Glider pilots need to move ailerons and flaps from inside thin wings. They need a slim digital wing servo: a small electric positioner that lies on its broad side, takes pulses from the receiver and turns an arm that pulls a pushrod. It must fit the mounting frames already in their wings. Slack at the arm invites flutter, so it matters as much as pull. The wing bay is dry but dusty.

This is an upper-middle product: cost counts, but after fit, slack and strength.

The maker is a small-mechanism firm. It has moulding, machining, gear cutting down to module 0.3, presswork, grinding, heat treatment and electronics assembly, and the trade's usual suppliers of castings, sintered parts, rubber, springs, motors and hardware.

| Subject | Target or limit |
|---|---|
| Volume | 30,000 a year |
| Frame opening | clears a body of 30 × 10.8 mm |
| Frame fixing | 4.8 mm rubber grommets, 37.2 mm apart |
| Room, without the free lead | 50 mm long; 38 mm along the output axis, arm included |
| Mass, with lead | 22 g at most |
| Supply | 4.8 to 6.0 V, 1 A at most |
| Receiver | three-way plug, 2.54 mm pitch, 0.64 mm pins; neutral pulse 1.52 ms |
| Stall torque | 0.196 N m at 4.8 V; must bear 0.259 N m at 6 V |
| Speed | 375° a second at 4.8 V |
| Travel | 60° each way |
| Short pull at outermost arm hole | 1.77 kg, at least 10 mm from the axis |
| Steady load | 0.05 N m |
| Slack at the arm | 1° at most |
| Arm | replaceable, on a usual 25-tooth spline (4.9 or 5.9 mm); 1.2 mm pushrod wire |

The designer's answer:

Heights are from the bottom face, along the output axis.

**What the pushrod and the supply demand**

1. *Load cases.* The strength case is a stall on 6 V, 0.259 N m. The rating case is 0.196 N m on 4.8 V. The heat case is 0.05 N m held steadily. I put the outermost arm hole at 11.3 mm: 1.77 kg there needs 17.4 N × 11.3 mm = 0.196 N m. On 6 V the rod sees 0.259 / 0.0113 = 23 N.

**Fitting a motor into 10.8 mm**

2. *Motor.* I choose a coreless motor, 8.5 mm across and 14 long, giving 17,000 rpm free and 1.54 mN m at stall on 4.8 V. Its pocket keeps walls of 1.0 mm. A 10 mm motor would leave 0.4 mm at best, before any gap for glue.

3. *Position.* The motor stands parallel to the output at the far end, so every gear can be a spur gear. Laid lengthwise, it would need a right-angle stage, with axial thrust to carry.

**A narrow window for the ratio**

4. *Ratio.* Speed allows at most 17,000 × 6 / 375 = 272. Torque, at an assumed efficiency of 0.6, needs at least 0.196 / (0.00154 × 0.6) = 212. Four stages of 28:8 and one of 28:17 give 247.2, which leaves 9% of the speed for gear drag. A winding with more turns, at 15,500 rpm, would make 376° a second and leave 1° for it. The faster one draws 0.66 A at stall on 4.8 V instead of 0.55 A.

5. *Five stages.* Four equal stages would need about 32:8. At module 0.3, the finest we cut, such a wheel is about 9.9 mm across, or 11.5 with two 0.8 mm walls. The 28-tooth wheels are 8.7 mm and fit.

6. *Two shared pins.* One pin per cluster, all in line, would put the motor 28.35 mm from the output. With two clusters on each of two pins, the distance is 17.55 mm.

7. *The last stage.* An 8-tooth pinion would bring the output to 5.4 mm from a wheel of 4.35 mm radius, leaving 1.05 mm for the shaft's radius. With 17 teeth the centres are 6.75 mm, and a shaft of 1.9 mm radius passes.

**Teeth that grow with the torque**

8. *Widths and materials.* On a 6 V stall the four clusters carry about 5.5, 18, 55 and 175 N mm. The wheels are 0.7, 0.7, 1.0, 1.9 and 2.2 mm wide. The motor pinion and the two fast wheels are brass, and the first cluster's pinion is phosphor bronze. The rest of the train is 16MnCr5, case-hardened to 60 HRC. I estimate 1900 MPa on the fourth stage's flanks at that stall. Such steel bears this at a standstill but not for good.

9. *Wheel to pinion.* A small pinion has only 0.40 mm between root and bore, so a press fit would squeeze the bore. Its teeth run on as 2.6 mm stubs into a broached wheel, with retaining compound in the play. The fourth pinion has a 4 mm hub and can take a ground press fit.

**Holding centres and the arm without slack**

10. *Gear pins.* A pin held only in the deck would lean under load, so both 1.2 mm pins are held at each end. The near pin's top bears about 70 N on 0.8 mm of length: 70 / (0.8 × 1.2) = 73 MPa, too much for nylon for long. It stands in a brass bush moulded into the cover. The far pin's top bears about 26 N, or 13 MPa, directly in a ribbed boss.

11. *Output bearings.* A plain bush would add its clearance to the slack, so I use two ball bearings, 3 × 6 × 2 and 5 × 8 × 2, with centres 10.2 mm apart. The tooth force is 259 / 4.2 / cos 20° = 66 N. With 23 N at the outermost arm hole, the upper bearing sees up to 76 N and the lower 31 N. With the rod in the innermost hole, at 259 / 6.3 = 41 N, they see up to 102 N and 39 N.

12. *Spline.* The 5.9 mm spline will not pass a 5 mm bearing. A 10 mm bearing with a larger bore would leave 0.4 mm of case each side. I take the 4.9 mm spline.

13. *Arm.* Four nylon arms have 1.3 mm holes at 6.3, 8.8 and 11.3 mm. Where the root fillet ends, 23 N × 6.7 mm bends the arm to about 21 MPa.

**Reading the angle at the output itself**

14. *Sensor.* A potentiometer driven by side gears would add their backlash to the reading. Mine sits under the output, with its flatted shaft in a socket of the output gear. A leaf spring holds flat to flat.

15. *Stops.* A rib under the output gear meets posts on the deck at 90° each way, within the potentiometer's 220°.

**Three shells and a lead**

16. *Case.* Glass-filled nylon, PA6-GF30, moulds thin walls with bosses and seats at this volume. The middle case is open below for motor, sensor and board; the top cover encloses the gears. Four 1.2 × 20 mm screws clamp all three shells. Crush ribs centre the bearings and the potentiometer.

17. *Wiring.* The board lies beside the motor, just above the bottom cover. Its H-bridge drives the motor through two wires. The potentiometer's three wires are looped so the board can swing out. The flat lead leaves through an elastomer boot, squeezed between the slot and the bottom cover.

**Making**

- Case shells and arm: injection moulded, the shells with 0.5° draft on their main outer walls.
- Boot: moulded in TPE, in a mould split lengthwise, with a side core for the lead.
- Wheels and pinions: turned and hobbed; three wheels are broached for the stubs, and the fourth wheel's bore and its pinion's hub are ground.
- Output gear: metal injection moulded, since socket, rib, teeth and spline come in one piece; then tapped, case-hardened and ground on its journals.
- Bush turned; leaf spring stamped; label and foam pad die cut; FR4 circuit board populated and reflowed.
- Bought: motor, potentiometer, bearings, pins, screws, lead, plug, contacts and twist tie.

**Assembly and service**

1. Press the lower bearing and both pins into the deck.
2. Press the motor pinion on and glue the motor in from below. Its 3.24 mm pinion passes the 3.65 mm nose hole.
3. Fit the wired potentiometer and its screw. Solder the board outside the case, then fit boot and board.
4. Stack the four clusters, greasing teeth and bores; keep grease off the potentiometer.
5. Lower the output gear, with its spring, on to the potentiometer's shaft.
6. Fit the top cover with its bearing, then the bottom cover with its pad, and the four screws.
7. Stick on the label, teach the neutral, and fit arm and screw. Latch the contacts into the plug and tie up the lead.

For service, take off the arm and the four case screws. The upper bearing then slides off the shaft with the cover, and the output gear and the clusters lift off in turn.

**Check against the brief**

| Target | Verdict |
|---|---|
| 30,000 a year | to be tested: nine hobbed gears a servo make 270,000 a year, which needs planned capacity |
| Frame opening and fixing | met by body and ears: 30 × 10.8 mm; 4.8 mm holes, 37.2 apart. The soft boot stands out 6.5 mm below one ear; passing it through the frame is to be tested |
| Room | met: 44 mm from the far ear to the arm's tip at its furthest; 33.8 mm to the arm screw's top |
| Mass | not shown yet: 20 g by budget is only 2 g under the limit, so the first servos are to be weighed |
| Supply | met at a stall, by the current limit: 0.75 A, plus 5 mA of logic. Without it a stall on 6 V would draw 0.66 × 6 / 4.8 = 0.83 A, and a sudden reversal at full speed nearly 2 × 0.83 = 1.7 A; that the limit cuts in fast enough is to be tested |
| Plug | met: Futaba J, three ways at 2.54 mm for 0.64 mm pins |
| Neutral pulse | firmware, to be tested |
| Stall torque, 4.8 V | to be tested: 1.54 × 247.2 × 0.6 = 228 mN m, which falls short if the efficiency is below 0.52 |
| Bearing 0.259 N m | to be tested over repeated stalls: fourth-stage flanks, bearings, stop posts, and the second fast wheel's brass flanks, at about 700 MPa. If these dent, that wheel and the bronze pinion that drives it must be steel: against a steel wheel alone, the bronze would bear about 800 MPa |
| Speed | to be tested: 17,000 × 6 / 247.2 = 413° a second at the motor's free speed. Gear drag, not yet measured, may take 38° of it, which is 0.14 mN m at the motor |
| Travel | met: 60° each way, where the stops allow 90° and the potentiometer 220 / 2 = 110° |
| Pull | to be tested with the torque: 228 / 11.3 = 20.2 N, or 2.06 kg, at 11.3 mm |
| Steady 0.05 N m | to be tested: 0.14 A, about 0.15 W in the motor |
| Slack | missed: about 1.0° nominal, 1.2° with hobbing tolerance |
| Arm | met: 4.9 mm spline; 1.3 mm holes |
| Dust | to be tested: close case joints, but open bearings and no seals. If dust gets in, the upper bearing must be a shielded one, which is 2.5 mm wide, and the shaft's shoulder under it must be 0.5 mm lower, as the boss has no height to spare above |
| Cost | not costed; parts, gear cutting and assembly are to be added up before release |

The trade-offs are mine. Less slack would need tighter teeth, which moulded centres could jam; even now the moulds must be corrected to 0.02 mm. Yet slack invites flutter, so fourth pinions must be hobbed in steps of thicker teeth and picked to suit each output gear and case, to take out at least 0.2 × π / 180 × 4.2 = 0.015 mm of play, plus what the moulded centres and output gear add; slack and jamming must then be tested in heat and cold. How many steps, and how thick, has to be worked out from the spread measured on the first cases and output gears. The steps are not yet in the model that follows, and they hold up its release. The fourth cluster's loosest press fit needs a slip test; should it turn, it must have retaining compound as well. There is no fuse, and the motor bears a stall for seconds only. A jammed aileron would burn it out, so the controller limits its current. It reads the current across a small resistor under the H-bridge, and switches the bridge off for the rest of the cycle at 259 / (247.2 × 0.6) × 0.66 / 1.54 = 0.75 A. That is what 0.259 N m needs; without the limit, a stall on 6 V would give 0.29 N m. After 2 s at a mean above 0.23 A it shortens the bridge's on-time to hold the mean at 0.23 A, until the arm reaches its place. A cut-off at 0.23 A would not do: a coreless winding's current falls away quickly while the bridge is off, so the mean could sink below the 0.14 A that the steady 0.05 N m needs. A mean of 0.23 A gives 0.08 N m, and the motor bears it for good if the cycle is short enough to keep the current smooth, which is to be tested. The 0.75 A must be corrected to the efficiency measured, and the 2 s tested on the motor, stall after stall. The model shows neither the resistor nor this timing so far.

design.py (build123d, millimetres) builds the pieces and their assembly, and ends with product, the parts list, where each made piece names the folder of its shop programs. Its other words: bodies: what moves as one, the first standing still; joins: how the copies of a body hold; joints: a tree, each at 0 in the pose drawn; flexible: thin and springy; couples: gears, screws, belts and cables; cables: drawn only; order: each copy with the way it comes from, and how far; show: about six seconds of the product at work; in_place: wound, tied or threaded where it sits; yearly: how many are made in a year; spec: the ratings, loads, sizes and flows of such a product; drives: what moves each axis; tools: tool points with their payload. Part 1 of 2:

FILE: design.py
"""Slim digital wing servo with five metal spur stages and two ball bearings.

The case pieces share one origin: the output axis is z, the bottom face z = 0, and the motor lies toward -y.
"""
from collections import namedtuple
from math import acos, asin, atan, atan2, cos, degrees, hypot, pi, radians, sin, tan

from build123d import *


# Case
LENGTH, WIDTH, HEIGHT = 30, 10.8, 29
NEAR_END = 5.7  # the lead end, from the output axis
FAR_END = NEAR_END - LENGTH
MIDDLE = NEAR_END - LENGTH / 2
CORNER_R, EDGE_R = 1.0, 0.4
DRAFT = 0.5
WALL, END_WALL = 0.8, 0.9
LEAD_IN = 0.3  # at the mouth of each seat
INSIDE_R = 0.3  # in the mouldings' inside corners
LID_Z, SEAM_Z, ROOF_Z = 2.0, 17.2, 27
SEAM_INSET = (SEAM_Z - LID_Z) * tan(radians(DRAFT))  # the middle case narrows from its open end toward the deck

# Top cover
EAR_Z, EAR_T, EAR_L, EAR_R = 18.6, 2.0, 6.4, 1.2
EAR_HOLE_D, EAR_SPACING, EAR_SLOT = 4.8, 37.2, 2.7  # for rubber grommets
EAR_STEP_L, EAR_STEP_H = 0.5, 0.3
BEVEL_L, BEVEL_H, BEVEL_R = 3.4, 2.5, 3.0
PLINTH_W, PLINTH_Y, PLINTH_H, PLINTH_RAMP = 9.8, -6.4, 1.0, 0.9
BOSS_D, SHAFT_HOLE_D = 9.6, 6.0
MARK_D, MARK_H = 2.2, 0.2  # backs each pin's seat
FRAME_Y, FRAME_W, FRAME_L, FRAME_H, LABEL_Z = -15.8, 10.6, 6.8, 0.4, 27.15
LABEL_W, LABEL_L, LABEL_T, LABEL_R, LABEL_PLAY = 9.7, 5.8, 0.4, 0.4, 0.3
CEILING_Z, GEAR_ROOM_R, WAIST_R = 26, 4.6, 0.5

# Case screws
SCREW_X, SCREW_INSET, SCREW_L = 3.95, 1.45, 20
SCREW_SPOTS = [(x, y) for y in (NEAR_END - SCREW_INSET, FAR_END + SCREW_INSET) for x in (-SCREW_X, SCREW_X)]
SCREW_D, SCREW_HEAD_D, SCREW_HEAD_H = 1.2, 2.3, 1.0
SCREW_HOLE_D, PILOT_D, PILOT_TOP, COLUMN_R = 1.4, 1.0, 23.6, 1.5

# Motor
MOTOR_D, MOTOR_L, MOTOR_TOP = 8.5, 14, 16
NOSE_D, NOSE_H, MOTOR_SHAFT_D, MOTOR_SHAFT_L, KNURL_D, KNURL_ROOT_D, KNURL_TEETH = 3.6, 0.5, 1.0, 2.4, 1.08, 0.86, 10
MOTOR_TAG_X, MOTOR_TAG_Y, MOTOR_TAG_H, GLUE_WAY_W, GLUE_GAP = 3.1, 1.0, 0.9, 4.2, 0.15

# Gear train: four stages of 28/8 and one of 28/17, 247.2 to 1
Gear = namedtuple("Gear", "teeth shift addendum backlash")
MODULE = 0.3  # in every stage, as no finer hob is at hand
PRESSURE_ANGLE = 20
MOTOR_BACKLASH, FAST_BACKLASH, SLOW_BACKLASH = 0.025, 0.01, 0.012  # off each tooth; the last two stages give nearly all of the horn's play
PINION, WHEEL = Gear(8, 0.6, 0.8, FAST_BACKLASH), Gear(28, -0.6, 1.1, FAST_BACKLASH)  # the pinion is topped, to keep a land on its tips
MOTOR_PINION = PINION._replace(backlash=MOTOR_BACKLASH)
THIRD_PINION, FOURTH_WHEEL = (gear._replace(backlash=SLOW_BACKLASH) for gear in (PINION, WHEEL))
LAST_PINION, OUTPUT_WHEEL = Gear(17, 0.5, 1, SLOW_BACKLASH), Gear(28, -0.5, 1, SLOW_BACKLASH)
# Free play at the horn, rotor held: 0.6 degrees from the teeth (0.8 as hobbed) and 0.4 from the bores.
# The contact ratio of the 28/8 stages is 1.29, and 1.1 with the centres 0.06 wide.
# At stall on 6 V the roots of the five wheels bear 45, 140, 310, 800 (290 of it from the tightest press fit) and 470 MPa, their flanks 420, 700, 1480, 1900 and 1420.
# The first two are brass. The last three stages are case-hardened: their flanks bear 1500 MPa for good, and 2400 at a standstill.
CENTRES = MODULE * (PINION.teeth + WHEEL.teeth) / 2
NEAR_PIN_Y = -MODULE * (LAST_PINION.teeth + OUTPUT_WHEEL.teeth) / 2
FAR_PIN_Y = NEAR_PIN_Y - CENTRES
MOTOR_Y = FAR_PIN_Y - CENTRES
PIN_D, PIN_BORE, PIN_FLOAT = 1.2, 1.21, 0.2  # the clusters are reamed before the quench, which moves so small a bore by about 0.001
PIN_GRIP = 0.015  # each pin is pressed to the floor of its seat in the deck; its top is a push fit in the cover
NEAR_PIN_Z, NEAR_PIN_L, FAR_PIN_Z, FAR_PIN_L, PIN_BOSS_D = 14.4, 12, 15, 10, 2.8
END_PLAY = 0.05  # at each of a pin's three thrust faces
HUB_PROUD, THRUST_D, WHEEL_GAP, OUTPUT_GAP, EDGE_BREAK = 0.1, 1.9, 0.25, 0.2, 0.1
# A small pinion's teeth run on through its wheel as stubs, and are driven by their flanks. Retaining compound fills the play, so nothing squeezes the bore.
STUB_D, STUB_PLAY, STUB_PILOT_D = 2.6, 0.01, 2.15
LARGE_HUB_D, PRESS = 4.0, 0.02  # the fourth wheel's bore and its pinion's hub are ground to H6/p6; PRESS is the tightest pair
FAST_WHEEL_T, THIRD_WHEEL_T, FOURTH_WHEEL_T, OUTPUT_WHEEL_T = 0.7, 1.0, 1.9, 2.2
FIRST_PINION_L, SECOND_PINION_L, THIRD_PINION_L, FOURTH_PINION_L, MOTOR_PINION_L = 1.1, 1.4, 2.35, 2.45, 1.6
FIRST_Z = SEAM_Z + 0.2  # the underside of each wheel
SECOND_Z = FIRST_Z + FAST_WHEEL_T + WHEEL_GAP
THIRD_Z = FIRST_Z + FAST_WHEEL_T + FIRST_PINION_L + END_PLAY + HUB_PROUD
FOURTH_Z = SECOND_Z + FAST_WHEEL_T + SECOND_PINION_L + END_PLAY + HUB_PROUD
OUTPUT_Z = FOURTH_Z + FOURTH_WHEEL_T + OUTPUT_GAP
MOTOR_PINION_Z = MOTOR_TOP + MOTOR_SHAFT_L - MOTOR_PINION_L
# Brushed on all teeth, pins, bores and thrust faces as the train is stacked, and kept off the potentiometer. It holds friction near 0.1.
GREASE = "lithium PAO grease with PTFE, NLGI 1, safe on plastics, 0.1 g"

# Upper seats of the gear pins
# At stall the near pin's top bears 70 N: 73 MPa in its brass bush, which hands 17 MPa on to the nylon. The far pin's bears 26 N, 13 MPa.
BUSH_D, BUSH_L, BUSH_RIM_D, BUSH_RIM_T, BUSH_PROUD, BUSH_BOSS_D = 3.6, 1.25, 4.0, 0.4, 0.15, 5.2
BUSH_Z = FOURTH_Z + FOURTH_WHEEL_T + FOURTH_PINION_L + END_PLAY
FAR_BOSS_D, FAR_BOSS_RIB = 3.2, 0.85
FAR_BOSS_Z = THIRD_Z + THIRD_WHEEL_T + THIRD_PINION_L + END_PLAY

# Output shaft and its bearings (bore, outside, width)
LOWER_BEARING, LOWER_BEARING_Z = (3, 6, 2), 16  # MR63
UPPER_BEARING, UPPER_BEARING_Z = (5, 8, 2), 26.2  # MR85
LOWER_BEARING_TOP = LOWER_BEARING_Z + LOWER_BEARING[2]
RING_T, JOURNAL_PLAY, SHAFT_FLOAT = 0.4, 0.004, 0.15  # the shaft slides into both inner rings, so that the cover lifts off
SEAT_RIBS, SEAT_RIB_R, SEAT_PLAY, SEAT_GRIP = 8, 0.4, 0.1, 0.09  # crush ribs grip the outer rings and the potentiometer's pilot
SPLINE_TEETH, SPLINE_D, SPLINE_ROOT_D, SPLINE_Z, SHAFT_TOP = 25, 4.9, 4.3, 28.9, 31.2  # 25T spline of 5 mm micro servo horns
THREAD_D, THREAD_PITCH, THREAD_DEPTH, TAP_DRILL_DEPTH = 2.5, 0.45, 5, 6
STOP_RIB_W, STOP_RIB_R, STOP_RIB_Z = 1.4, 4.35, 18.2
STOP_POST_BORE, STOP_POST_D, STOP_POST_H, STOP_POST_GAP = 6.26, 9.06, 1.35, 0.2
TRAVEL = 60

# Horn
HORN_ANGLE, HORN_Z, HORN_T = 53, 32, 1.3
ARMS, HORN_HOLES, HORN_HOLE_D = 4, (6.3, 8.8, 11.3), 1.3
ARM_TIP_R, ARM_ROOT, ARM_BLEND_R = 1.95, 3.15, 2.0
RING_D, RING_H = 7.1, 1.1
RING_BORE = 5.55  # under a funnelled mouth, so that the thin ring fills
GUSSET_W, GUSSET_R = 0.6, 4.7
HUB_D, HUB_Z, SCREW_SEAT_Z = 7.4, 29.25, 32.1
HORN_SCREW_L, FLANGE_D, FLANGE_T, DOME_D, DOME_H, RECESS_ANGLE = 5, 5.4, 0.5, 4.4, 1.7, 20

# Potentiometer
# Its pilot is centred under the lower bearing, and 3 mm of free shaft take up what offset is left.
POT_D, POT_H, POT_TOP, POT_PILOT_D, POT_PILOT_H = 8.0, 3.6, 13.2, 4.5, 1.6
POT_SHAFT_D, POT_FLAT, POT_SHAFT_TOP = 1.5, 1.1, 20.3
POT_FLAT_Y = POT_SHAFT_D / 2 - POT_FLAT
POT_BODY_PLAY, POT_ROOM_TOP, POT_COLLAR_D = 0.1, 15.1, 6.3
POT_SCREW, POT_SCREW_L, POT_LUG_T = (2.6, -4.7), 4, 0.8
POT_TAG_X, POT_TAG_YS, POT_TAG_H = 2.9, (-1.7, -0.1, 1.5), 1.2
POT_TAG_Z = POT_TOP - POT_H - POT_TAG_H
BAY_TOP, POT_SEAT_Y = POT_TOP - POT_H + POT_LUG_T, -3.5

# The potentiometer's drive: a D socket in the output gear, with a leaf spring in a keyway that holds flat against flat
# Pressed 0.2 +-0.05 flatter than it is bent, the leaf gives 1.4 to 2.4 N at 1290 MPa at most. The flats part at 0.9 N mm; the wiper takes 0.3.
SOCKET_DEPTH, SOCKET_PLAY, SOCKET_RAMP, KEYWAY_W, KEYWAY_Y = 6.25, 0.1, 1.8, 1.1, 1.0
SPRING_T, SPRING_W, SPRING_SPAN, SPRING_SQUEEZE, SPRING_CROWN_R, SPRING_HOOK_L = 0.12, 1.0, 5.2, 0.2, 3, 0.8
SPRING_HOOK_GRIP = 0.04
SPRING_HOOK_R = (KEYWAY_Y - POT_FLAT_Y + SPRING_HOOK_GRIP) / 2 - SPRING_T
SPRING_RISE = KEYWAY_Y - POT_SHAFT_D / 2 - SPRING_T
SPRING_SLOPE = degrees(atan2(SPRING_RISE, SPRING_SPAN / 2))
SPRING_LEG = SPRING_SPAN / 2 - SPRING_CROWN_R * sin(radians(SPRING_SLOPE))
SPRING_Z = LOWER_BEARING_Z + LEAD_IN

# Board and its pad
BOARD_W, BOARD_L, BOARD_T, BOARD_Y, BOARD_Z, BOARD_R = 8.6, 14.4, 0.8, -4.7, 2.4, 0.5
LEDGE_X, LEDGE_W, LEDGE_SPOTS = 3.7, 1.1, (-9.0, 2.3)
LID_FLOOR, TONGUE_T, TONGUE_H, TONGUE_PLAY = 0.9, 0.8, 0.9, 0.08
LIP_Y, LIP_L, LIP_T, LIP_H, LIP_PLAY = -18.55, 5, 1.1, 2.5, 0.03  # the lips enter the top cover before the pins do
PAD_W, PAD_L, PAD_T, PAD_R, PAD_Y = 4.6, 3.4, 2, 0.5, -5.2
LEAD_HOLE_D, WIRE_HOLE_D = 0.7, 0.5  # for the stripped conductors, 0.5 and 0.3
LEAD_PADS = [(x, -4.35) for x in (-1.8, 0, 1.8)]  # ground, supply, pulse
POT_PADS = [(-POT_TAG_X, y) for y in POT_TAG_YS]
MOTOR_PADS = [(x, -10.85) for x in (-MOTOR_TAG_X, MOTOR_TAG_X)]

# Boot (width, height of each section) and lead
BOOT_Z, BOOT_L, BOOT_GROOVE = 5.5, 6.6, 0.8
BOOT_ROOT, BOOT_TIP = (3.8, 5.9), (3.0, 5.0)
BOOT_NECK, BOOT_FLANGE, BOOT_FLANGE_T, BOOT_WAY = (3.1, 5.2), (4.0, 6.2), 0.8, (1.1, 3.4)  # the way is tight on the lead
BOOT_SQUEEZE = 0.3  # the slot's sides and the bottom cover's tongue press the neck on to the lead
CORE_D, WIRE_D = 1.2, 0.6
SLACK_Y, SLACK_Z, SLACK_STEP, MOTOR_WIRE_Z, MOTOR_WIRE_RISE = -0.35, 6.2, 0.7, 1.3, 1.9  # the wires' ways in the case
LOOP_Y, LOOP_Z, LOOP_STEP = -8.3, 6.5, 0.65  # the potentiometer's wires lie in a loop, so that the board swings right out of the case

# Plug: Futaba J, three ways at 2.54 for 0.64 square pins
PLUG_L, PLUG_W, PLUG_T, PLUG_PITCH = 14, 7.8, 2.5, 2.54
CELL_W, CELL_H, PLUG_NOSE, PLUG_PIN, CRIMP_START = 1.8, 1.7, 0.8, 0.64, 1.5
LATCH_ROOT, LATCH_TIP, LATCH_W, WINDOW_END = 5.2, 7.7, 1.2, 8.9
KEY_START, KEY_H, KEY_T, GRIP_L, GRIP_H = 4.3, 1.1, 0.7, 1.2, 0.5

HEEL = (EAR_L + EDGE_R, EAR_Z - EDGE_R)
LEAN = degrees(atan2(*HEEL) - asin(EDGE_R / hypot(*HEEL)))
STAND = Pos(0, 0, (EAR_L - FAR_END) * cos(radians(LEAN)) - EAR_Z * sin(radians(LEAN))) * Rot(90 - LEAN, 0, 0)

TIE_AT, TIE_ALONG, LEAD_ACROSS = Vector(21.2, -7.2, 17), Vector(0.65, -0.13, -0.75), Vector(0.7, -0.48, 0.52)
TIE_LOOP, TIE_R, TIE_W, TIE_T, TIE_WIRE, TAIL_W = (4.6, 6.8), 1.9, 3.6, 0.45, 0.8, 2.2
TIE_TWIST = [(-0.6, -3.9, 0), (0.1, -9.7, 5.1)]
TIE_TAILS = [[(0.7, -11.2, 7.8), (7, -20.1, 14.1)], [(1.4, -14.7, 11.8), (5.1, -22.1, 22.5)]]
TAIL_ALONG, TAIL_ACROSS = Vector(0.41, -0.65, 0.63), Vector(0.55, -0.37, -0.75)
PLUG_AT, PLUG_ALONG, PLUG_ACROSS = Vector(25.8, -7.3, 14.1), Vector(0.65, -0.02, -0.76), Vector(0.72, -0.42, 0.55)
LEAD_ROUTE = [(3.8, 2.4, 39), (10.1, 3.2, 34.8), (15, 0.8, 28.1), (18.7, -3.2, 21.4), (22.2, -5.2, 17.5), (28.2, -4.2, 10.8), (34, -5.0, 4.6), (36.6, -8.8, 2.1),
              (34.9, -13, 1.4), (30.6, -14.2, 5.6), (20.2, -9.2, 16.5), (13.4, -9.7, 24.3), (9, -8, 29.6), (7.8, -3.6, 31.8), (10.5, 0.2, 29.7), (14.1, -1.9, 25.5),
              (17.6, -5.6, 21), (21.2, -7.2, 17)]

ON_BASE = (Align.CENTER, Align.CENTER, Align.MIN)
HANGING = (Align.CENTER, Align.CENTER, Align.MAX)


def level(z):
    return Plane.XY.offset(z)


def tip_d(gear):
    return MODULE * (gear.teeth + 2 * gear.addendum + 2 * gear.shift)


def polar(r, angle):
    return r * cos(angle), r * sin(angle)


def base_r(gear):
    return MODULE * gear.teeth / 2 * cos(radians(PRESSURE_ANGLE))


def half_tooth(gear, r):
    """Half the angle that a tooth takes up at the radius r."""
    alpha = radians(PRESSURE_ANGLE)
    involute = lambda a: tan(a) - a
    thickness = MODULE * (pi / 2 + 2 * gear.shift * tan(alpha)) - gear.backlash
    return thickness / (MODULE * gear.teeth) + involute(alpha) - involute(acos(min(1, base_r(gear) / r)))


def gear_outline(gear, z=0):
    """Involute teeth, the first one on +x; each flank is two arcs."""
    n, tip, base = gear.teeth, tip_d(gear) / 2, base_r(gear)
    root = MODULE * (n / 2 - 1.25 + gear.shift)
    start = max(base, root)
    radii = [start + share * (tip - start) for share in (0, 0.1, 0.33, 0.65, 1)]
    half = lambda r: half_tooth(gear, r)
    with BuildSketch(level(z)) as outline:
        with BuildLine():
            for k in range(n):
                a, b = 2 * pi * k / n, 2 * pi * (k + 1) / n
                for side in (-1, 1):
                    flank = [polar(r, a + side * half(r)) for r in radii]
                    ThreePointArc(*flank[:3])
                    ThreePointArc(*flank[2:])
                    if root < base:
                        Line(polar(root, a + side * half(base)), flank[0])
                ThreePointArc(polar(tip, a - half(tip)), polar(tip, a), polar(tip, a + half(tip)))
                ThreePointArc(polar(root, a + half(start)), polar(root, (a + b) / 2), polar(root, b - half(start)))
        make_face()
    return outline.sketch


def stub_spline():
    """Corners of the broached hole that takes a small pinion's stubs; the first stub lies under a gap of the wheel."""
    top = STUB_D / 2 + STUB_PLAY
    flank = [(r, half_tooth(PINION, r) + STUB_PLAY / r) for r in (STUB_PILOT_D / 2 - STUB_PLAY, base_r(PINION), MODULE * PINION.teeth / 2, top)]
    groove = [*[(r, -a) for r, a in flank], (top, 0), *reversed(flank)]
    return [polar(r, 2 * pi * k / PINION.teeth - pi / WHEEL.teeth + a) for k in range(PINION.teeth) for r, a in groove]


def spline_outline(z, play=0):
    """The serration that the output shaft and the horn share."""
    step = 2 * pi / SPLINE_TEETH
    tooth = [(SPLINE_ROOT_D, -0.38), (SPLINE_D, -0.14), (SPLINE_D, 0.14), (SPLINE_ROOT_D, 0.38)]
    with BuildSketch(level(z)) as outline:
        Polygon(*[polar(d / 2 + play, (k + f) * step) for k in range(SPLINE_TEETH) for d, f in tooth], align=None)
    return outline.sketch


def flatted_outline(z, d):
    """The potentiometer's shaft or its socket, with the flat toward -y."""
    with BuildSketch(level(z)) as outline:
        Circle(d / 2)
        with Locations((0, POT_FLAT_Y)):
            Rectangle(POT_D, POT_D, align=(Align.CENTER, Align.MAX), mode=Mode.SUBTRACT)
    return outline.sketch


def case_outline(z, inset=0):
    with BuildSketch(level(z)) as outline:
        with Locations((0, MIDDLE)):
            RectangleRounded(WIDTH - 2 * inset, LENGTH - 2 * inset, max(CORNER_R - inset, LEAD_IN))
    return outline.sketch


def seat(x, y, z, d, depth, lead=LEAD_IN, flare=0.5):
    """A round seat with a lead-in at its mouth z, flare times as wide as deep; a negative depth runs downward."""
    way = 1 if depth > 0 else -1
    with BuildPart() as hole:
        with BuildSketch(Plane.XZ):
            Polygon((0, 0), (d / 2 + lead * flare, 0), (d / 2, way * lead), (d / 2, depth), (0, depth), align=None)
        revolve(axis=Axis.Z)
    return Pos(x, y, z) * hole.part


def ribbed_seat(z, d, depth):
    """A seat on the output axis with crush ribs, whose ends are bevelled behind its mouth z."""
    way, rib_d = 1 if depth > 0 else -1, d - SEAT_GRIP
    with BuildPart() as hole:
        add(seat(0, 0, z, d + SEAT_PLAY, depth, LEAD_IN / 2))
        with BuildSketch(level(z + way * LEAD_IN)):
            with PolarLocations(rib_d / 2 + SEAT_RIB_R, SEAT_RIBS):
                Circle(SEAT_RIB_R)
        extrude(amount=depth, mode=Mode.SUBTRACT)
        add(seat(0, 0, z + way * LEAD_IN, rib_d - SEAT_PLAY, 2 * way * LEAD_IN, LEAD_IN - 0.04))
    return hole.part


def gear_room(z):
    """The hollow of the top cover, with columns for the far screws. Its waist closes round three quarters of the deck's spigot."""
    with BuildSketch(level(z)) as room:
        with BuildLine():
            waist, end = GEAR_ROOM_R * cos(asin(NEAR_PIN_Y / 2 / GEAR_ROOM_R)), FAR_END + END_WALL
            ThreePointArc((waist, NEAR_PIN_Y / 2), (0, GEAR_ROOM_R), (-waist, NEAR_PIN_Y / 2))
            for side in (-1, 1):
                RadiusArc((side * waist, NEAR_PIN_Y / 2), (side * GEAR_ROOM_R, NEAR_PIN_Y), side * GEAR_ROOM_R)
            Polyline((GEAR_ROOM_R, NEAR_PIN_Y), (GEAR_ROOM_R, end), (-GEAR_ROOM_R, end), (-GEAR_ROOM_R, NEAR_PIN_Y))
        make_face()
        fillet(room.vertices().sort_by_distance((0, NEAR_PIN_Y / 2, 0))[:2], WAIST_R)
        with Locations(*SCREW_SPOTS[2:]):
            RectangleRounded(2 * COLUMN_R, 2 * COLUMN_R, 0.75, mode=Mode.SUBTRACT)
    return room.sketch


def end_bevel(inset=0):
    """The side view of the top cover, with the bevel at its far end."""
    slope = BEVEL_H / BEVEL_L
    drop = inset * hypot(1, slope)
    with BuildSketch(Plane.YZ) as side:
        Polygon((FAR_END - 1, SEAM_Z), (NEAR_END + 1, SEAM_Z), (NEAR_END + 1, HEIGHT), (FAR_END + BEVEL_L + (HEIGHT - ROOF_Z + drop) / slope, HEIGHT),
                (FAR_END - 1, ROOF_Z - BEVEL_H - slope - drop), align=None)
    return side.sketch


def make_top_cover():
    with BuildPart() as cover:
        # Shell, widest at the ears, with the far end bevelled
        extrude(case_outline(EAR_Z), ROOF_Z - EAR_Z, taper=DRAFT)
        extrude(end_bevel(), WIDTH, both=True, mode=Mode.INTERSECT)
        fillet(cover.edges().filter_by(Axis.X).filter_by_position(Axis.Z, ROOF_Z, ROOF_Z).sort_by(Axis.Y)[0], BEVEL_R)
        upright = lambda f: abs(f.normal_at().Z) < 0.1
        rim = [e for f in cover.faces() if upright(f) for e in f.edges() if e.bounding_box().min.Z > EAR_Z + EAR_T]
        fillet(rim, EDGE_R)
        extrude(case_outline(EAR_Z), SEAM_Z - EAR_Z, taper=degrees(atan(SEAM_INSET / (EAR_Z - SEAM_Z))))
        # Ears, each with a slotted grommet hole and a step at its root
        with BuildSketch(level(EAR_Z)):
            with Locations((0, MIDDLE)):
                RectangleRounded(WIDTH, LENGTH + 2 * EAR_L, EAR_R)
        extrude(amount=EAR_T, taper=DRAFT)
        with Locations((0, MIDDLE, EAR_Z + EAR_T)):
            Box(WIDTH - 0.3, LENGTH + 2 * EAR_STEP_L, EAR_STEP_H, align=ON_BASE)
        with BuildSketch(level(EAR_Z)):
            with Locations((0, MIDDLE)), PolarLocations(EAR_SPACING / 2, 2, start_angle=90):
                Circle(EAR_HOLE_D / 2)
                Rectangle(EAR_L, EAR_SLOT, align=(Align.MIN, Align.CENTER))
        extrude(amount=EAR_T, mode=Mode.SUBTRACT)
        # Plinth with its ramp, and the bearing boss
        with BuildSketch(level(ROOF_Z)):
            Circle(PLINTH_W / 2)
            Rectangle(PLINTH_W, -PLINTH_Y, align=(Align.CENTER, Align.MAX))
        extrude(amount=PLINTH_H)
        with BuildSketch(Plane.YZ):
            Polygon((PLINTH_Y, ROOF_Z), (PLINTH_Y + PLINTH_RAMP, ROOF_Z + PLINTH_H), (PLINTH_Y, ROOF_Z + PLINTH_H), align=None)
        extrude(amount=WIDTH, both=True, mode=Mode.SUBTRACT)
        with Locations((0, 0, ROOF_Z)):
            Cylinder(BOSS_D / 2, HEIGHT - ROOF_Z, align=ON_BASE)
        fillet(cover.edges().group_by(Axis.Z)[-1], EDGE_R)
        # Marks over the pins, and the label's frame
        with Locations((0, NEAR_PIN_Y, ROOF_Z), (0, FAR_PIN_Y, ROOF_Z)):
            Cylinder(MARK_D / 2, MARK_H, align=ON_BASE)
        with BuildSketch(level(ROOF_Z - EDGE_R)):
            with Locations((0, FRAME_Y)):
                RectangleRounded(FRAME_W, FRAME_L, LABEL_R)
        extrude(amount=FRAME_H + EDGE_R)
        with BuildSketch(level(LABEL_Z)):
            with Locations((0, FRAME_Y)):
                RectangleRounded(LABEL_W + LABEL_PLAY, LABEL_L + LABEL_PLAY, LABEL_R)
        extrude(amount=FRAME_H, mode=Mode.SUBTRACT)
        # Gear room
        with BuildPart(mode=Mode.SUBTRACT) as room:
            extrude(gear_room(SEAM_Z), CEILING_Z - SEAM_Z, taper=DRAFT)
            extrude(end_bevel(END_WALL), WIDTH, both=True, mode=Mode.INTERSECT)
            fillet(room.edges().group_by(Axis.Z)[-1], INSIDE_R)
        # Boss round the near pin's bush, with room for the pin's end
        with BuildSketch(level(CEILING_Z)):
            with Locations((0, NEAR_PIN_Y)):
                Circle(BUSH_BOSS_D / 2)
        extrude(amount=BUSH_Z + BUSH_PROUD - CEILING_Z, taper=2 * DRAFT)
        with Locations((0, NEAR_PIN_Y, BUSH_Z)):
            add(make_pin_bush(), mode=Mode.SUBTRACT)
            Cylinder(BUSH_D / 2, BUSH_L, align=ON_BASE, mode=Mode.SUBTRACT)
            Cylinder(PIN_D / 2, NEAR_PIN_Z + NEAR_PIN_L + PIN_FLOAT - BUSH_Z, align=ON_BASE, mode=Mode.SUBTRACT)
        # Boss and seat of the far pin, ribbed to both side walls
        with Locations((0, FAR_PIN_Y, FAR_BOSS_Z)):
            Cone(FAR_BOSS_D / 2, FAR_BOSS_D / 2 + 0.05, CEILING_Z - FAR_BOSS_Z, align=ON_BASE)
        with BuildSketch(level(CEILING_Z)):
            with Locations((0, FAR_PIN_Y)):
                Rectangle(2 * GEAR_ROOM_R + WALL, FAR_BOSS_RIB)
        extrude(amount=FAR_BOSS_Z + LEAD_IN - CEILING_Z, taper=DRAFT)
        add(seat(0, FAR_PIN_Y, FAR_BOSS_Z, PIN_D, CEILING_Z - FAR_BOSS_Z, flare=1), mode=Mode.SUBTRACT)
        # Bearing seat, shaft hole and screw pilots
        add(ribbed_seat(CEILING_Z, UPPER_BEARING[1], UPPER_BEARING_Z + UPPER_BEARING[2] - CEILING_Z), mode=Mode.SUBTRACT)
        with Locations((0, 0, CEILING_Z)):
            Cylinder(SHAFT_HOLE_D / 2, HEIGHT - CEILING_Z, align=ON_BASE, mode=Mode.SUBTRACT)
        for x, y in SCREW_SPOTS:
            add(seat(x, y, SEAM_Z, PILOT_D, PILOT_TOP - SEAM_Z, LEAD_IN / 2), mode=Mode.SUBTRACT)
    return cover.part


def board_bay():
    """The room under the deck, less the motor's sleeve, the near screws' columns and the potentiometer's seat."""
    depth = MOTOR_TOP - LID_Z
    sleeve_r = MOTOR_D / 2 + END_WALL
    with BuildPart() as bay:
        with BuildSketch(level(LID_Z)):
            with Locations((0, NEAR_END - END_WALL)):
                RectangleRounded(WIDTH - 2 * END_WALL, NEAR_END - END_WALL - MOTOR_Y - MOTOR_D / 2, 0.5, align=(Align.CENTER, Align.MAX))
        extrude(amount=depth, taper=DRAFT)
        with Locations((0, MOTOR_Y, LID_Z)):
            Cone(sleeve_r, sleeve_r + depth * tan(radians(DRAFT)), depth, align=ON_BASE, mode=Mode.SUBTRACT)
        with BuildSketch(level(BAY_TOP)):
            with Locations(*SCREW_SPOTS[:2]):
                Circle(COLUMN_R + 0.1)
        extrude(amount=LID_Z - BAY_TOP, taper=DRAFT, mode=Mode.SUBTRACT)
        with BuildSketch(level(MOTOR_TOP)):
            Circle(POT_D / 2 + END_WALL)
        extrude(amount=BAY_TOP - MOTOR_TOP, taper=DRAFT, mode=Mode.SUBTRACT)
        for corner in ((-WIDTH / 2, POT_SEAT_Y), (POT_SCREW[0] - COLUMN_R, POT_SCREW[1] - COLUMN_R)):
            with BuildSketch(level(MOTOR_TOP)):
                with Locations(corner):
                    RectangleRounded(LENGTH, LENGTH, COLUMN_R / 2, align=(Align.MIN, Align.MIN))
            extrude(amount=BAY_TOP - MOTOR_TOP, taper=DRAFT, mode=Mode.SUBTRACT)
    return bay.part


def make_middle_case():
    with BuildPart() as case:
        extrude(case_outline(LID_Z), SEAM_Z - LID_Z, taper=DRAFT)
        # Motor pocket, with a way for the glue
        with BuildSketch(level(LID_Z)):
            with Locations((0, MOTOR_Y)):
                Circle(MOTOR_D / 2 + GLUE_GAP)
                Rectangle(GLUE_WAY_W, MOTOR_Y - FAR_END - END_WALL, align=(Align.CENTER, Align.MAX))
        extrude(amount=MOTOR_TOP - LID_Z, taper=DRAFT, mode=Mode.SUBTRACT)
        add(seat(0, MOTOR_Y, MOTOR_TOP, NOSE_D + 0.05, SEAM_Z - MOTOR_TOP, EDGE_BREAK), mode=Mode.SUBTRACT)
        # Board bay and its ledges
        add(board_bay(), mode=Mode.SUBTRACT)
        for y, top in zip(LEDGE_SPOTS, (MOTOR_TOP, BAY_TOP)):
            with BuildSketch(level(top)):
                with Locations((0, y)), GridLocations(2 * LEDGE_X + LEDGE_W, 0, 2, 1):
                    Rectangle(LEDGE_W, LEDGE_W)
            extrude(amount=BOARD_Z + BOARD_T - top, taper=DRAFT)
        # Potentiometer's room, the collar that centres its pilot, and its screw's pilot
        add(seat(0, 0, BAY_TOP, POT_D + 2 * POT_BODY_PLAY, POT_ROOM_TOP - BAY_TOP, LEAD_IN / 2), mode=Mode.SUBTRACT)
        with BuildSketch(level(POT_ROOM_TOP)):
            Circle(POT_COLLAR_D / 2)
        extrude(amount=POT_TOP + POT_BODY_PLAY - POT_ROOM_TOP, taper=2 * DRAFT)
        add(ribbed_seat(POT_TOP + POT_BODY_PLAY, POT_PILOT_D, LOWER_BEARING_Z - POT_TOP), mode=Mode.SUBTRACT)
        add(seat(*POT_SCREW, BAY_TOP, PILOT_D, MOTOR_TOP - BAY_TOP, LEAD_IN / 2), mode=Mode.SUBTRACT)
        # Bearing boss, which is the top cover's spigot, and the stop posts
        with BuildSketch(level(SEAM_Z)):
            Circle(GEAR_ROOM_R - LIP_PLAY)
        extrude(amount=LOWER_BEARING_TOP - SEAM_Z)
        chamfer(case.edges().group_by(Axis.Z)[-1], LEAD_IN / 2)
        with BuildSketch(level(SEAM_Z)):
            Circle(STOP_POST_D / 2)
            Circle(STOP_POST_BORE / 2, mode=Mode.SUBTRACT)
            with Locations((0, -STOP_RIB_W / 2)):
                Rectangle(WIDTH, WIDTH, align=(Align.CENTER, Align.MIN), mode=Mode.SUBTRACT)
            with Locations((0, NEAR_PIN_Y)):
                Circle(tip_d(WHEEL) / 2 + STOP_POST_GAP, mode=Mode.SUBTRACT)
        extrude(amount=LOWER_BEARING_TOP + STOP_POST_H - SEAM_Z)
        add(ribbed_seat(LOWER_BEARING_TOP, LOWER_BEARING[1], -LOWER_BEARING[2]), mode=Mode.SUBTRACT)
        # Bosses of the gear pins under the deck
        with BuildSketch(level(MOTOR_TOP)):
            with Locations((0, NEAR_PIN_Y)):
                Circle(PIN_BOSS_D / 2)
        extrude(amount=NEAR_PIN_Z - WALL - MOTOR_TOP, taper=2 * DRAFT)
        with BuildSketch(level(MOTOR_TOP)):
            with Locations((0, FAR_PIN_Y + 0.3)):
                Rectangle(PIN_BOSS_D, 2.2)
        extrude(amount=FAR_PIN_Z - WALL - MOTOR_TOP, taper=2 * DRAFT)
        # Their thrust pads and seats; the near pad is open where the first wheel passes
        near_pad_z, far_pad_z = (z - HUB_PROUD - END_PLAY for z in (SECOND_Z, FIRST_Z))
        add(seat(0, NEAR_PIN_Y, SEAM_Z, PIN_D - PIN_GRIP, NEAR_PIN_Z - SEAM_Z), mode=Mode.SUBTRACT)
        with Locations((0, NEAR_PIN_Y - PIN_D / 4, SEAM_Z - LEAD_IN)):
            Box(PIN_BOSS_D, PIN_D / 4 - NEAR_PIN_Y - LOWER_BEARING[1] / 2 - WALL, near_pad_z - SEAM_Z + LEAD_IN, align=(Align.CENTER, Align.MIN, Align.MIN))
        with Locations((0, FAR_PIN_Y, SEAM_Z)):
            Cylinder(PIN_BOSS_D / 2, far_pad_z - SEAM_Z, align=ON_BASE)
        for y, top, floor in ((NEAR_PIN_Y, near_pad_z, NEAR_PIN_Z), (FAR_PIN_Y, far_pad_z, FAR_PIN_Z)):
            add(seat(0, y, top, PIN_D - PIN_GRIP, floor - top), mode=Mode.SUBTRACT)
        # Lips that line up the top cover's far end
        with BuildSketch(level(SEAM_Z)):
            with Locations((0, LIP_Y)), GridLocations(2 * (GEAR_ROOM_R - LIP_PLAY) - LIP_T, 0, 2, 1):
                Rectangle(LIP_T, LIP_L)
        extrude(amount=LIP_H, taper=4)
        # Screw holes and the boot's slot
        with Locations(*[(x, y, LID_Z) for x, y in SCREW_SPOTS]):
            Cone(SCREW_HOLE_D / 2 + SEAM_INSET, SCREW_HOLE_D / 2, SEAM_Z - LID_Z, align=ON_BASE, mode=Mode.SUBTRACT)
        with BuildSketch(Plane.XZ.offset(-NEAR_END)):
            with Locations((0, LID_Z)):
                Trapezoid(BOOT_NECK[0] - BOOT_SQUEEZE, BOOT_Z + BOOT_NECK[1] / 2 - LID_Z, 90 - DRAFT, align=(Align.CENTER, Align.MIN))
        extrude(amount=2 * END_WALL, mode=Mode.SUBTRACT)
    return case.part


def make_bottom_cover():
    with BuildPart() as lid:
        extrude(case_outline(LID_Z), -LID_Z, taper=DRAFT)
        fillet(lid.edges().group_by(Axis.Z)[0], EDGE_R)
        # Hollow between the corner bosses
        with BuildSketch(level(LID_FLOOR)):
            add(case_outline(0, END_WALL))
            with Locations(*SCREW_SPOTS):
                Circle(SCREW_HEAD_D / 2 + END_WALL, mode=Mode.SUBTRACT)
        extrude(amount=LID_Z - LID_FLOOR, mode=Mode.SUBTRACT)
        fillet(lid.edges().filter_by_position(Axis.Z, LID_FLOOR, LID_FLOOR), INSIDE_R)
        # Tongues that locate it; the near one closes the boot's slot
        with Locations((0, NEAR_END, LID_Z)):
            Box(BOOT_NECK[0] - BOOT_SQUEEZE - 2 * TONGUE_PLAY, TONGUE_T, BOOT_Z - BOOT_NECK[1] / 2 - LID_Z + BOOT_SQUEEZE, align=(Align.CENTER, Align.MAX, Align.MIN))
        with Locations((0, FAR_END + END_WALL + TONGUE_PLAY, LID_FLOOR)):
            Box(GLUE_WAY_W - 2 * TONGUE_PLAY, TONGUE_T, LID_Z - LID_FLOOR + TONGUE_H, align=(Align.CENTER, Align.MIN, Align.MIN))
        # Open corner pockets for the screw heads
        with BuildSketch():
            for x, y in SCREW_SPOTS:
                with Locations((x + (1 if x > 0 else -1), y + (1 if y > 0 else -1))):
                    RectangleRounded(SCREW_HEAD_D + 2.2, SCREW_HEAD_D + 2.2, SCREW_HEAD_D / 2 + 0.1)
        extrude(amount=SCREW_HEAD_H, mode=Mode.SUBTRACT)
        with Locations(*SCREW_SPOTS):
            Cylinder(SCREW_HOLE_D / 2, LID_Z, align=ON_BASE, mode=Mode.SUBTRACT)
    return lid.part


def make_horn():
    """Built on the output axis with its face at z = 0 and one arm along x."""
    with BuildPart() as horn:
        with BuildSketch() as star:
            tip = HORN_HOLES[-1]
            flank = pi - atan2(ARM_ROOT, tip - ARM_ROOT) - acos(ARM_TIP_R / hypot(ARM_ROOT, tip - ARM_ROOT))
            u, v = polar(ARM_TIP_R, flank)
            with PolarLocations(0, ARMS):
                Polygon((0, 0), (ARM_ROOT, -ARM_ROOT), (tip + u, -v), (tip + u, v), (ARM_ROOT, ARM_ROOT), align=None)
            with PolarLocations(tip, ARMS):
                Circle(ARM_TIP_R)
            fillet(star.vertices().sort_by_distance((0, 0, 0))[:ARMS], ARM_BLEND_R)
        extrude(amount=-HORN_T)
        fillet(horn.edges().group_by(Axis.Z)[-1], 0.2)
        for r in HORN_HOLES:
            with PolarLocations(r, ARMS):
                Hole(HORN_HOLE_D / 2)
        # Ring round the screw, with a gusset between each two arms
        Cylinder(RING_D / 2, RING_H, align=ON_BASE)
        for k in range(ARMS):
            with BuildSketch(Plane.XZ.rotated((0, 0, (k + 0.5) * 360 / ARMS))):
                Polygon((RING_BORE / 2, 0), (GUSSET_R, 0), (GUSSET_R, 0.15), (RING_D / 2 - 0.1, RING_H - 0.1), (RING_BORE / 2, RING_H - 0.1), align=None)
            extrude(amount=GUSSET_W / 2, both=True)
        with Locations((0, 0, SCREW_SEAT_Z - HORN_Z)):
            Cylinder(RING_BORE / 2, RING_H, align=ON_BASE, mode=Mode.SUBTRACT)
        with Locations((0, 0, RING_H)):
            Cone(RING_BORE / 2, RING_BORE / 2 + LEAD_IN, LEAD_IN, align=HANGING, mode=Mode.SUBTRACT)
        # Splined hub
        Cylinder(HUB_D / 2, HORN_Z - HUB_Z, align=HANGING)
        fillet(horn.edges().filter_by(GeomType.CIRCLE).filter_by_position(Axis.Z, -HORN_T, -HORN_T).sort_by(SortBy.LENGTH)[-1], INSIDE_R)
        extrude(spline_outline(HUB_Z - HORN_Z, 0.01), SHAFT_TOP - HUB_Z, mode=Mode.SUBTRACT)
        with Locations((0, 0, HUB_Z - HORN_Z)):
            Cone(SPLINE_D / 2 + 0.15, SPLINE_ROOT_D / 2 - 0.05, 0.4, align=ON_BASE, mode=Mode.SUBTRACT)
        Hole(THREAD_D / 2 + 0.1)
    return horn.part


def make_label():
    with BuildPart() as label:
        with BuildSketch():
            RectangleRounded(LABEL_W, LABEL_L, LABEL_R)
        extrude(amount=LABEL_T)
    return label.part


def make_boot():
    """Built along z from the case's outer face, its tall side along y."""
    with BuildPart() as boot:
        for z, size in ((0, BOOT_ROOT), (BOOT_L, BOOT_TIP)):
            with BuildSketch(level(z)):
                RectangleRounded(*size, 0.7)
        loft()
        with BuildSketch():
            RectangleRounded(*BOOT_NECK, 0.2)
        extrude(amount=-BOOT_GROOVE)
        with BuildSketch(level(-BOOT_GROOVE)):
            RectangleRounded(*BOOT_FLANGE, 0.5)
        extrude(amount=-BOOT_FLANGE_T)
        with BuildSketch():
            SlotOverall(BOOT_WAY[1], BOOT_WAY[0], rotation=90)
        extrude(amount=BOOT_L, both=True, mode=Mode.SUBTRACT)
    return boot.part


def make_board_pad():
    """Foam, drawn as cut, which the board squeezes by a quarter"""
    with BuildPart() as pad:
        with BuildSketch():
            RectangleRounded(PAD_W, PAD_L, PAD_R)
        extrude(amount=PAD_T)
    return pad.part


def make_circuit_board():
    """The bare board"""
    with BuildPart() as board:
        with BuildSketch():
            RectangleRounded(BOARD_W, BOARD_L, BOARD_R)
        extrude(amount=BOARD_T)
        with Locations(Pos(0, -BOARD_Y)):
            with Locations(*LEAD_PADS):
                Hole(LEAD_HOLE_D / 2)
            with Locations(*POT_PADS, *MOTOR_PADS):
                Hole(WIRE_HOLE_D / 2)
    return board.part


def splined_wheel(thickness):
    """A wheel that is broached for its pinion's stubs"""
    with BuildPart() as piece:
        extrude(gear_outline(WHEEL), thickness)
        add(seat(0, 0, thickness, STUB_PILOT_D, -thickness, LEAD_IN / 2, flare=1), mode=Mode.SUBTRACT)
        with BuildSketch():
            Polygon(*stub_spline(), align=None)
        extrude(amount=thickness, mode=Mode.SUBTRACT)
    return piece.part


def stub_pinion(gear, length, wheel_t):
    """A small pinion, turned down to stubs where it passes its wheel, whose underside is z = 0"""
    top, clear = wheel_t + length, tip_d(gear)
    with BuildPart() as piece:
        extrude(gear_outline(gear, -HUB_PROUD), top + HUB_PROUD)
        with BuildSketch(Plane.XZ):
            Polygon((THRUST_D / 2, -HUB_PROUD), (clear, -HUB_PROUD), (clear, wheel_t), (STUB_D / 2, wheel_t), (STUB_D / 2, HUB_PROUD), align=None)
        revolve(axis=Axis.Z, mode=Mode.SUBTRACT)
        add(seat(0, 0, -HUB_PROUD, PIN_BORE, top + HUB_PROUD, LEAD_IN / 2, flare=1), mode=Mode.SUBTRACT)
    return piece.part


def make_fast_wheel():
    return splined_wheel(FAST_WHEEL_T)


def make_third_wheel():
    return splined_wheel(THIRD_WHEEL_T)


def make_fourth_wheel():
    """Bored for its pinion's hub"""
    with BuildPart() as piece:
        extrude(gear_outline(FOURTH_WHEEL), FOURTH_WHEEL_T)
        add(seat(0, 0, FOURTH_WHEEL_T, LARGE_HUB_D, -FOURTH_WHEEL_T, LEAD_IN / 2, flare=1), mode=Mode.SUBTRACT)
    return piece.part


def make_first_pinion():
    return stub_pinion(PINION, FIRST_PINION_L, FAST_WHEEL_T)


def make_second_pinion():
    return stub_pinion(PINION, SECOND_PINION_L, FAST_WHEEL_T)


def make_third_pinion():
    return stub_pinion(THIRD_PINION, THIRD_PINION_L, THIRD_WHEEL_T)


def make_fourth_pinion():
    """Its hub is pressed through the wheel, whose underside is z = 0"""
    with BuildPart() as piece:
        Cylinder((LARGE_HUB_D + PRESS) / 2, FOURTH_WHEEL_T, align=ON_BASE)
        chamfer(piece.edges().sort_by(Axis.Z)[0], LEAD_IN / 2)
        Cylinder(THRUST_D / 2, HUB_PROUD, align=HANGING)
        extrude(gear_outline(LAST_PINION, FOURTH_WHEEL_T), FOURTH_PINION_L)
        add(seat(0, 0, -HUB_PROUD, PIN_BORE, HUB_PROUD + FOURTH_WHEEL_T + FOURTH_PINION_L, LEAD_IN / 2, flare=1), mode=Mode.SUBTRACT)
    return piece.part


def make_pin_bush():
    """Moulded into the top cover, and keyed there by its rim; its underside is the fourth cluster's thrust face"""
    with BuildPart() as bush:
        Cylinder(BUSH_D / 2, BUSH_L, align=ON_BASE)
        with Locations((0, 0, BUSH_L)):
            Cylinder(BUSH_RIM_D / 2, BUSH_RIM_T, align=HANGING)
        add(seat(0, 0, 0, PIN_D, BUSH_L, flare=1), mode=Mode.SUBTRACT)
    return bush.part


def make_drive_spring():
    """As fitted, with its foot at z = 0. The crown presses the potentiometer's shaft; the hook springs out against the socket's flat, and keeps it in"""
    with BuildPart() as spring:
        with BuildSketch(Plane.YZ):
            with BuildLine():
                lower = PolarLine((KEYWAY_Y, 0), SPRING_LEG, 90 + SPRING_SLOPE)
                crown = JernArc(lower @ 1, lower % 1, SPRING_CROWN_R, -2 * SPRING_SLOPE)
                upper = PolarLine(crown @ 1, SPRING_LEG, 90 - SPRING_SLOPE)
                hook = JernArc(upper @ 1, upper % 1, SPRING_HOOK_R + SPRING_T, 180 + SPRING_SLOPE)
                PolarLine(hook @ 1, SPRING_HOOK_L, -90)
                offset(amount=SPRING_T, side=Side.LEFT)
            make_face()
        extrude(amount=SPRING_W / 2, both=True)
    return spring.part


def make_motor_pinion():
    """Pressed on the motor's shaft"""
    with BuildPart() as piece:
        extrude(gear_outline(MOTOR_PINION), MOTOR_PINION_L)
        Hole(MOTOR_SHAFT_D / 2)
    return piece.part


def make_output_gear(stock=0, bore=THREAD_D):
    """Shaft, wheel, stop rib and spline in one piece; stock is left on the journals for grinding"""
    lower, upper = (LOWER_BEARING[0] - JOURNAL_PLAY) / 2 + stock, (UPPER_BEARING[0] - JOURNAL_PLAY) / 2 + stock
    lower_collar, upper_collar = LOWER_BEARING[0] / 2 + RING_T, UPPER_BEARING[0] / 2 + RING_T
    with BuildPart() as gear:
        with BuildSketch(Plane.XZ):
            Polygon((0, LOWER_BEARING_Z), (lower - 0.15, LOWER_BEARING_Z), (lower, LOWER_BEARING_Z + LEAD_IN), (lower, LOWER_BEARING_TOP),
                    (lower_collar, LOWER_BEARING_TOP), (lower_collar + 0.05, OUTPUT_Z), (upper_collar, OUTPUT_Z), (upper_collar, UPPER_BEARING_Z - SHAFT_FLOAT),
                    (upper, UPPER_BEARING_Z - SHAFT_FLOAT), (upper, SPLINE_Z - LEAD_IN), (SPLINE_D / 2 + 0.01, SPLINE_Z), (0, SPLINE_Z), align=None)
        revolve(axis=Axis.Z)
        extrude(gear_outline(OUTPUT_WHEEL, OUTPUT_Z), OUTPUT_WHEEL_T)
        with BuildSketch(level(OUTPUT_Z)):
            Rectangle(STOP_RIB_W + 0.04, STOP_RIB_R, align=(Align.CENTER, Align.MIN))
        extrude(amount=STOP_RIB_Z - OUTPUT_Z, taper=DRAFT)
        with BuildPart():
            extrude(spline_outline(SPLINE_Z).rotate(Axis.Z, HORN_ANGLE), SHAFT_TOP - SPLINE_Z)
            with Locations((0, 0, SHAFT_TOP)):
                Cone(SPLINE_ROOT_D / 2 + SHAFT_TOP - SPLINE_Z + 0.1, SPLINE_ROOT_D / 2 + 0.1, SHAFT_TOP - SPLINE_Z, align=HANGING, mode=Mode.INTERSECT)
        # Socket, with the spring's keyway, a funnel at its mouth and a ramp up to its flat
        extrude(flatted_outline(LOWER_BEARING_Z, POT_SHAFT_D + 2 * SOCKET_PLAY), SOCKET_DEPTH, mode=Mode.SUBTRACT)
        with Locations((0, 0, LOWER_BEARING_Z)):
            Box(KEYWAY_W, KEYWAY_Y, SOCKET_DEPTH, align=(Align.CENTER, Align.MIN, Align.MIN), mode=Mode.SUBTRACT)
        with BuildPart(mode=Mode.SUBTRACT):
            add(seat(0, 0, LOWER_BEARING_Z, POT_SHAFT_D + 2 * SOCKET_PLAY, SOCKET_RAMP, flare=0.7))
            with BuildSketch(Plane.YZ):
                Polygon((POT_FLAT_Y - LEAD_IN, LOWER_BEARING_Z), (POT_FLAT_Y, LOWER_BEARING_Z + SOCKET_RAMP), (-POT_SHAFT_D, LOWER_BEARING_Z + SOCKET_RAMP),
                        (-POT_SHAFT_D, LOWER_BEARING_Z), align=None)
            extrude(amount=POT_SHAFT_D, both=True, mode=Mode.SUBTRACT)
        if bore:
            with Locations((0, 0, SHAFT_TOP)):
                Hole(bore / 2, THREAD_DEPTH)
                Hole((THREAD_D - THREAD_PITCH) / 2, TAP_DRILL_DEPTH)
    return gear.part


# Bought parts


def ring(bore, outside, width):
    with BuildPart() as piece:
        Cylinder(outside / 2, width, align=ON_BASE)
        Hole(bore / 2)
        chamfer(piece.edges().filter_by(GeomType.CIRCLE), 0.08)
    return piece.part


def inner_ring(bearing):
    """Turns with the output shaft"""
    return ring(bearing[0], bearing[0] + 2 * RING_T, bearing[2])


def outer_ring(bearing):
    """With its balls and cage as one plain ring"""
    bore, outside, width = bearing
    with BuildPart() as piece:
        add(ring(outside - 2 * RING_T, outside, width))
        with BuildSketch(level(0.2)):
            Circle(outside / 2 - RING_T / 2)
            Circle(bore / 2 + RING_T + 0.02, mode=Mode.SUBTRACT)
        extrude(amount=width - 0.4)
    return piece.part


def gear_pin(length):
    """Hardened and ground"""
    with BuildPart() as pin:
        Cylinder(PIN_D / 2, length, align=ON_BASE)
        chamfer(pin.edges().filter_by(GeomType.CIRCLE), LEAD_IN)
    return pin.part

def make_motor_can():
    """Front face at z = 0, with its nose and two solder tags"""
    with BuildPart() as can:
        Cylinder(MOTOR_D / 2, MOTOR_L, align=HANGING)
        chamfer(can.edges().sort_by(Axis.Z)[-1], LEAD_IN)
        Cylinder(NOSE_D / 2, NOSE_H, align=ON_BASE)
        with Locations((0, MOTOR_TAG_Y, -MOTOR_L)), GridLocations(2 * MOTOR_TAG_X, 0, 2, 1):
            Box(0.8, 0.2, MOTOR_TAG_H, align=HANGING)
        with Locations((0, 0, NOSE_H)):
            Hole(MOTOR_SHAFT_D / 2 + 0.01, MOTOR_L - 1)
    return can.part


def make_motor_rotor():
    """Only its shaft is drawn, with the knurled end that takes the pinion"""
    with BuildPart() as shaft:
        with Locations((0, 0, MOTOR_SHAFT_L - MOTOR_PINION_L)):
            Cylinder(MOTOR_SHAFT_D / 2, MOTOR_SHAFT_L - MOTOR_PINION_L + MOTOR_L - NOSE_H - 1.05, align=HANGING)
        with BuildSketch(level(MOTOR_SHAFT_L)):
            Circle(KNURL_D / 2)
            with PolarLocations(KNURL_D / 2, KNURL_TEETH):
                RegularPolygon((KNURL_D - KNURL_ROOT_D) / 2, 4, mode=Mode.SUBTRACT)
        extrude(amount=-MOTOR_PINION_L)
    return shaft.part


def make_potentiometer_body():
    """Front face at z = 0, with its pilot, a lug for one screw and three solder tags"""
    with BuildPart() as body:
        Cylinder(POT_D / 2, POT_H, align=HANGING)
        Cylinder(POT_PILOT_D / 2, POT_PILOT_H, align=ON_BASE)
        chamfer(body.edges().sort_by(Axis.Z)[-1], LEAD_IN)
        with BuildSketch(level(-POT_H)):
            SlotCenterPoint((POT_SCREW[0] * 0.75, POT_SCREW[1] * 0.75), POT_SCREW, SCREW_HEAD_D)
            with Locations(POT_SCREW):
                Circle(SCREW_HOLE_D / 2, mode=Mode.SUBTRACT)
        extrude(amount=POT_LUG_T)
        with Locations(*[(POT_TAG_X, y, -POT_H) for y in POT_TAG_YS]):
            Box(0.2, 0.8, POT_TAG_H, align=HANGING)
        with Locations((0, 0, POT_PILOT_H)):
            Hole(POT_SHAFT_D / 2 + 0.01, POT_H - 0.05)
    return body.part


def make_potentiometer_shaft():
    """Carries the wiper; its flatted end enters the output gear"""
    with BuildPart() as shaft:
        with Locations((0, 0, POT_PILOT_H + 0.1)):
            Cylinder(POT_SHAFT_D / 2, POT_H, align=HANGING)
        extrude(flatted_outline(POT_PILOT_H + 0.1, POT_SHAFT_D), POT_SHAFT_TOP - POT_TOP - POT_PILOT_H - 0.1)
        chamfer(shaft.edges().group_by(Axis.Z)[-1], LEAD_IN)
    return shaft.part


def cross_recess(z, span, depth):
    with BuildPart() as recess:
        with BuildSketch(level(z)):
            Rectangle(span, span / 4.5)
            Rectangle(span / 4.5, span)
            Rectangle(span / 2.4, span / 2.4, rotation=45)
        extrude(amount=-depth)
        with Locations((0, 0, z)):
            Cone(span / 7, span / 2, depth, align=HANGING, mode=Mode.INTERSECT)
    return recess.part


def tapping_screw(length):
    """Pan head, cross recess"""
    with BuildPart() as screw:
        Cylinder(SCREW_HEAD_D / 2, SCREW_HEAD_H - 0.04, align=ON_BASE)
        fillet(screw.edges().sort_by(Axis.Z)[-1], 0.55)
        Cylinder(SCREW_D / 2, length - 1.1, align=HANGING)
        with Locations((0, 0, -length)):
            Cone(0.15, SCREW_D / 2, 1.1, align=ON_BASE)
        add(cross_recess(SCREW_HEAD_H, 1.7, 0.9), mode=Mode.SUBTRACT)
    return screw.part


def make_horn_screw():
    with BuildPart() as screw:
        Cylinder(DOME_D / 2, DOME_H, align=ON_BASE)
        fillet(screw.edges().sort_by(Axis.Z)[-1], 0.9)
        Cylinder(FLANGE_D / 2, FLANGE_T, align=ON_BASE)
        Cylinder(THREAD_D / 2, HORN_SCREW_L, align=HANGING)
        chamfer(screw.edges().sort_by(Axis.Z)[0], LEAD_IN)
        add(cross_recess(DOME_H, 3.7, 1.4), mode=Mode.SUBTRACT)
    return screw.part


def make_plug_housing():
    """Along x from its rear face; the latches look to +z, and the key fin is on the pulse side, +y."""
    cells = [(0, k * PLUG_PITCH) for k in (-1, 0, 1)]
    along = (Align.MIN, Align.CENTER, Align.CENTER)
    with BuildPart() as plug:
        Box(PLUG_L, PLUG_W, PLUG_T, align=along)
        Box(GRIP_L, PLUG_W + 2 * GRIP_H, PLUG_T, align=along)
        with BuildSketch(level(PLUG_T / 2)):
            Polygon((KEY_START, PLUG_W / 2), (PLUG_L, PLUG_W / 2), (PLUG_L - 2 * KEY_H, PLUG_W / 2 + KEY_H), (KEY_START + KEY_H / 2, PLUG_W / 2 + KEY_H), align=None)
        extrude(amount=KEY_T, dir=(0, 0, -1))
        with Locations(*cells):
            Box(PLUG_L - PLUG_NOSE, CELL_W, CELL_H, align=along, mode=Mode.SUBTRACT)
            Box(PLUG_L, PLUG_PIN + 0.3, PLUG_PIN + 0.3, align=along, mode=Mode.SUBTRACT)
        with BuildSketch():
            with Locations(*cells):
                with Locations((LATCH_ROOT, 0)):
                    Rectangle(WINDOW_END - LATCH_ROOT, CELL_W, align=(Align.MIN, Align.CENTER))
                    Rectangle(LATCH_TIP - LATCH_ROOT, LATCH_W, align=(Align.MIN, Align.CENTER), mode=Mode.SUBTRACT)
        extrude(amount=PLUG_T, mode=Mode.SUBTRACT)
        # Each tongue's barb drops behind its contact's box
        with Locations(*[(LATCH_TIP, y, CELL_H / 2) for _, y in cells]):
            Box(0.8, LATCH_W, 0.4, align=(Align.MAX, Align.CENTER, Align.MAX))
    return plug.part


def make_plug_contact():
    """A square socket with a crimp trough behind it, placed as in its cell."""
    along = (Align.MIN, Align.CENTER, Align.CENTER)
    with BuildPart() as contact:
        with Locations((LATCH_TIP, 0)):
            Box(PLUG_L - PLUG_NOSE - LATCH_TIP, CELL_W - 0.1, CELL_H - 0.05, align=along)
            fillet(contact.edges().filter_by(Axis.X), 0.4)
            with Locations((0.8, 0)):
                Box(PLUG_L, PLUG_PIN + 0.3, PLUG_PIN + 0.3, align=along, mode=Mode.SUBTRACT)
        with Locations((CRIMP_START, 0, -0.25)):
            Box(LATCH_TIP - CRIMP_START, CORE_D + 0.3, CELL_H - 0.55, align=along)
        with Locations((CRIMP_START, 0)):
            Cylinder(CORE_D / 2, LATCH_TIP - CRIMP_START - 1, rotation=(0, 90, 0), align=ON_BASE, mode=Mode.SUBTRACT)
    return contact.part
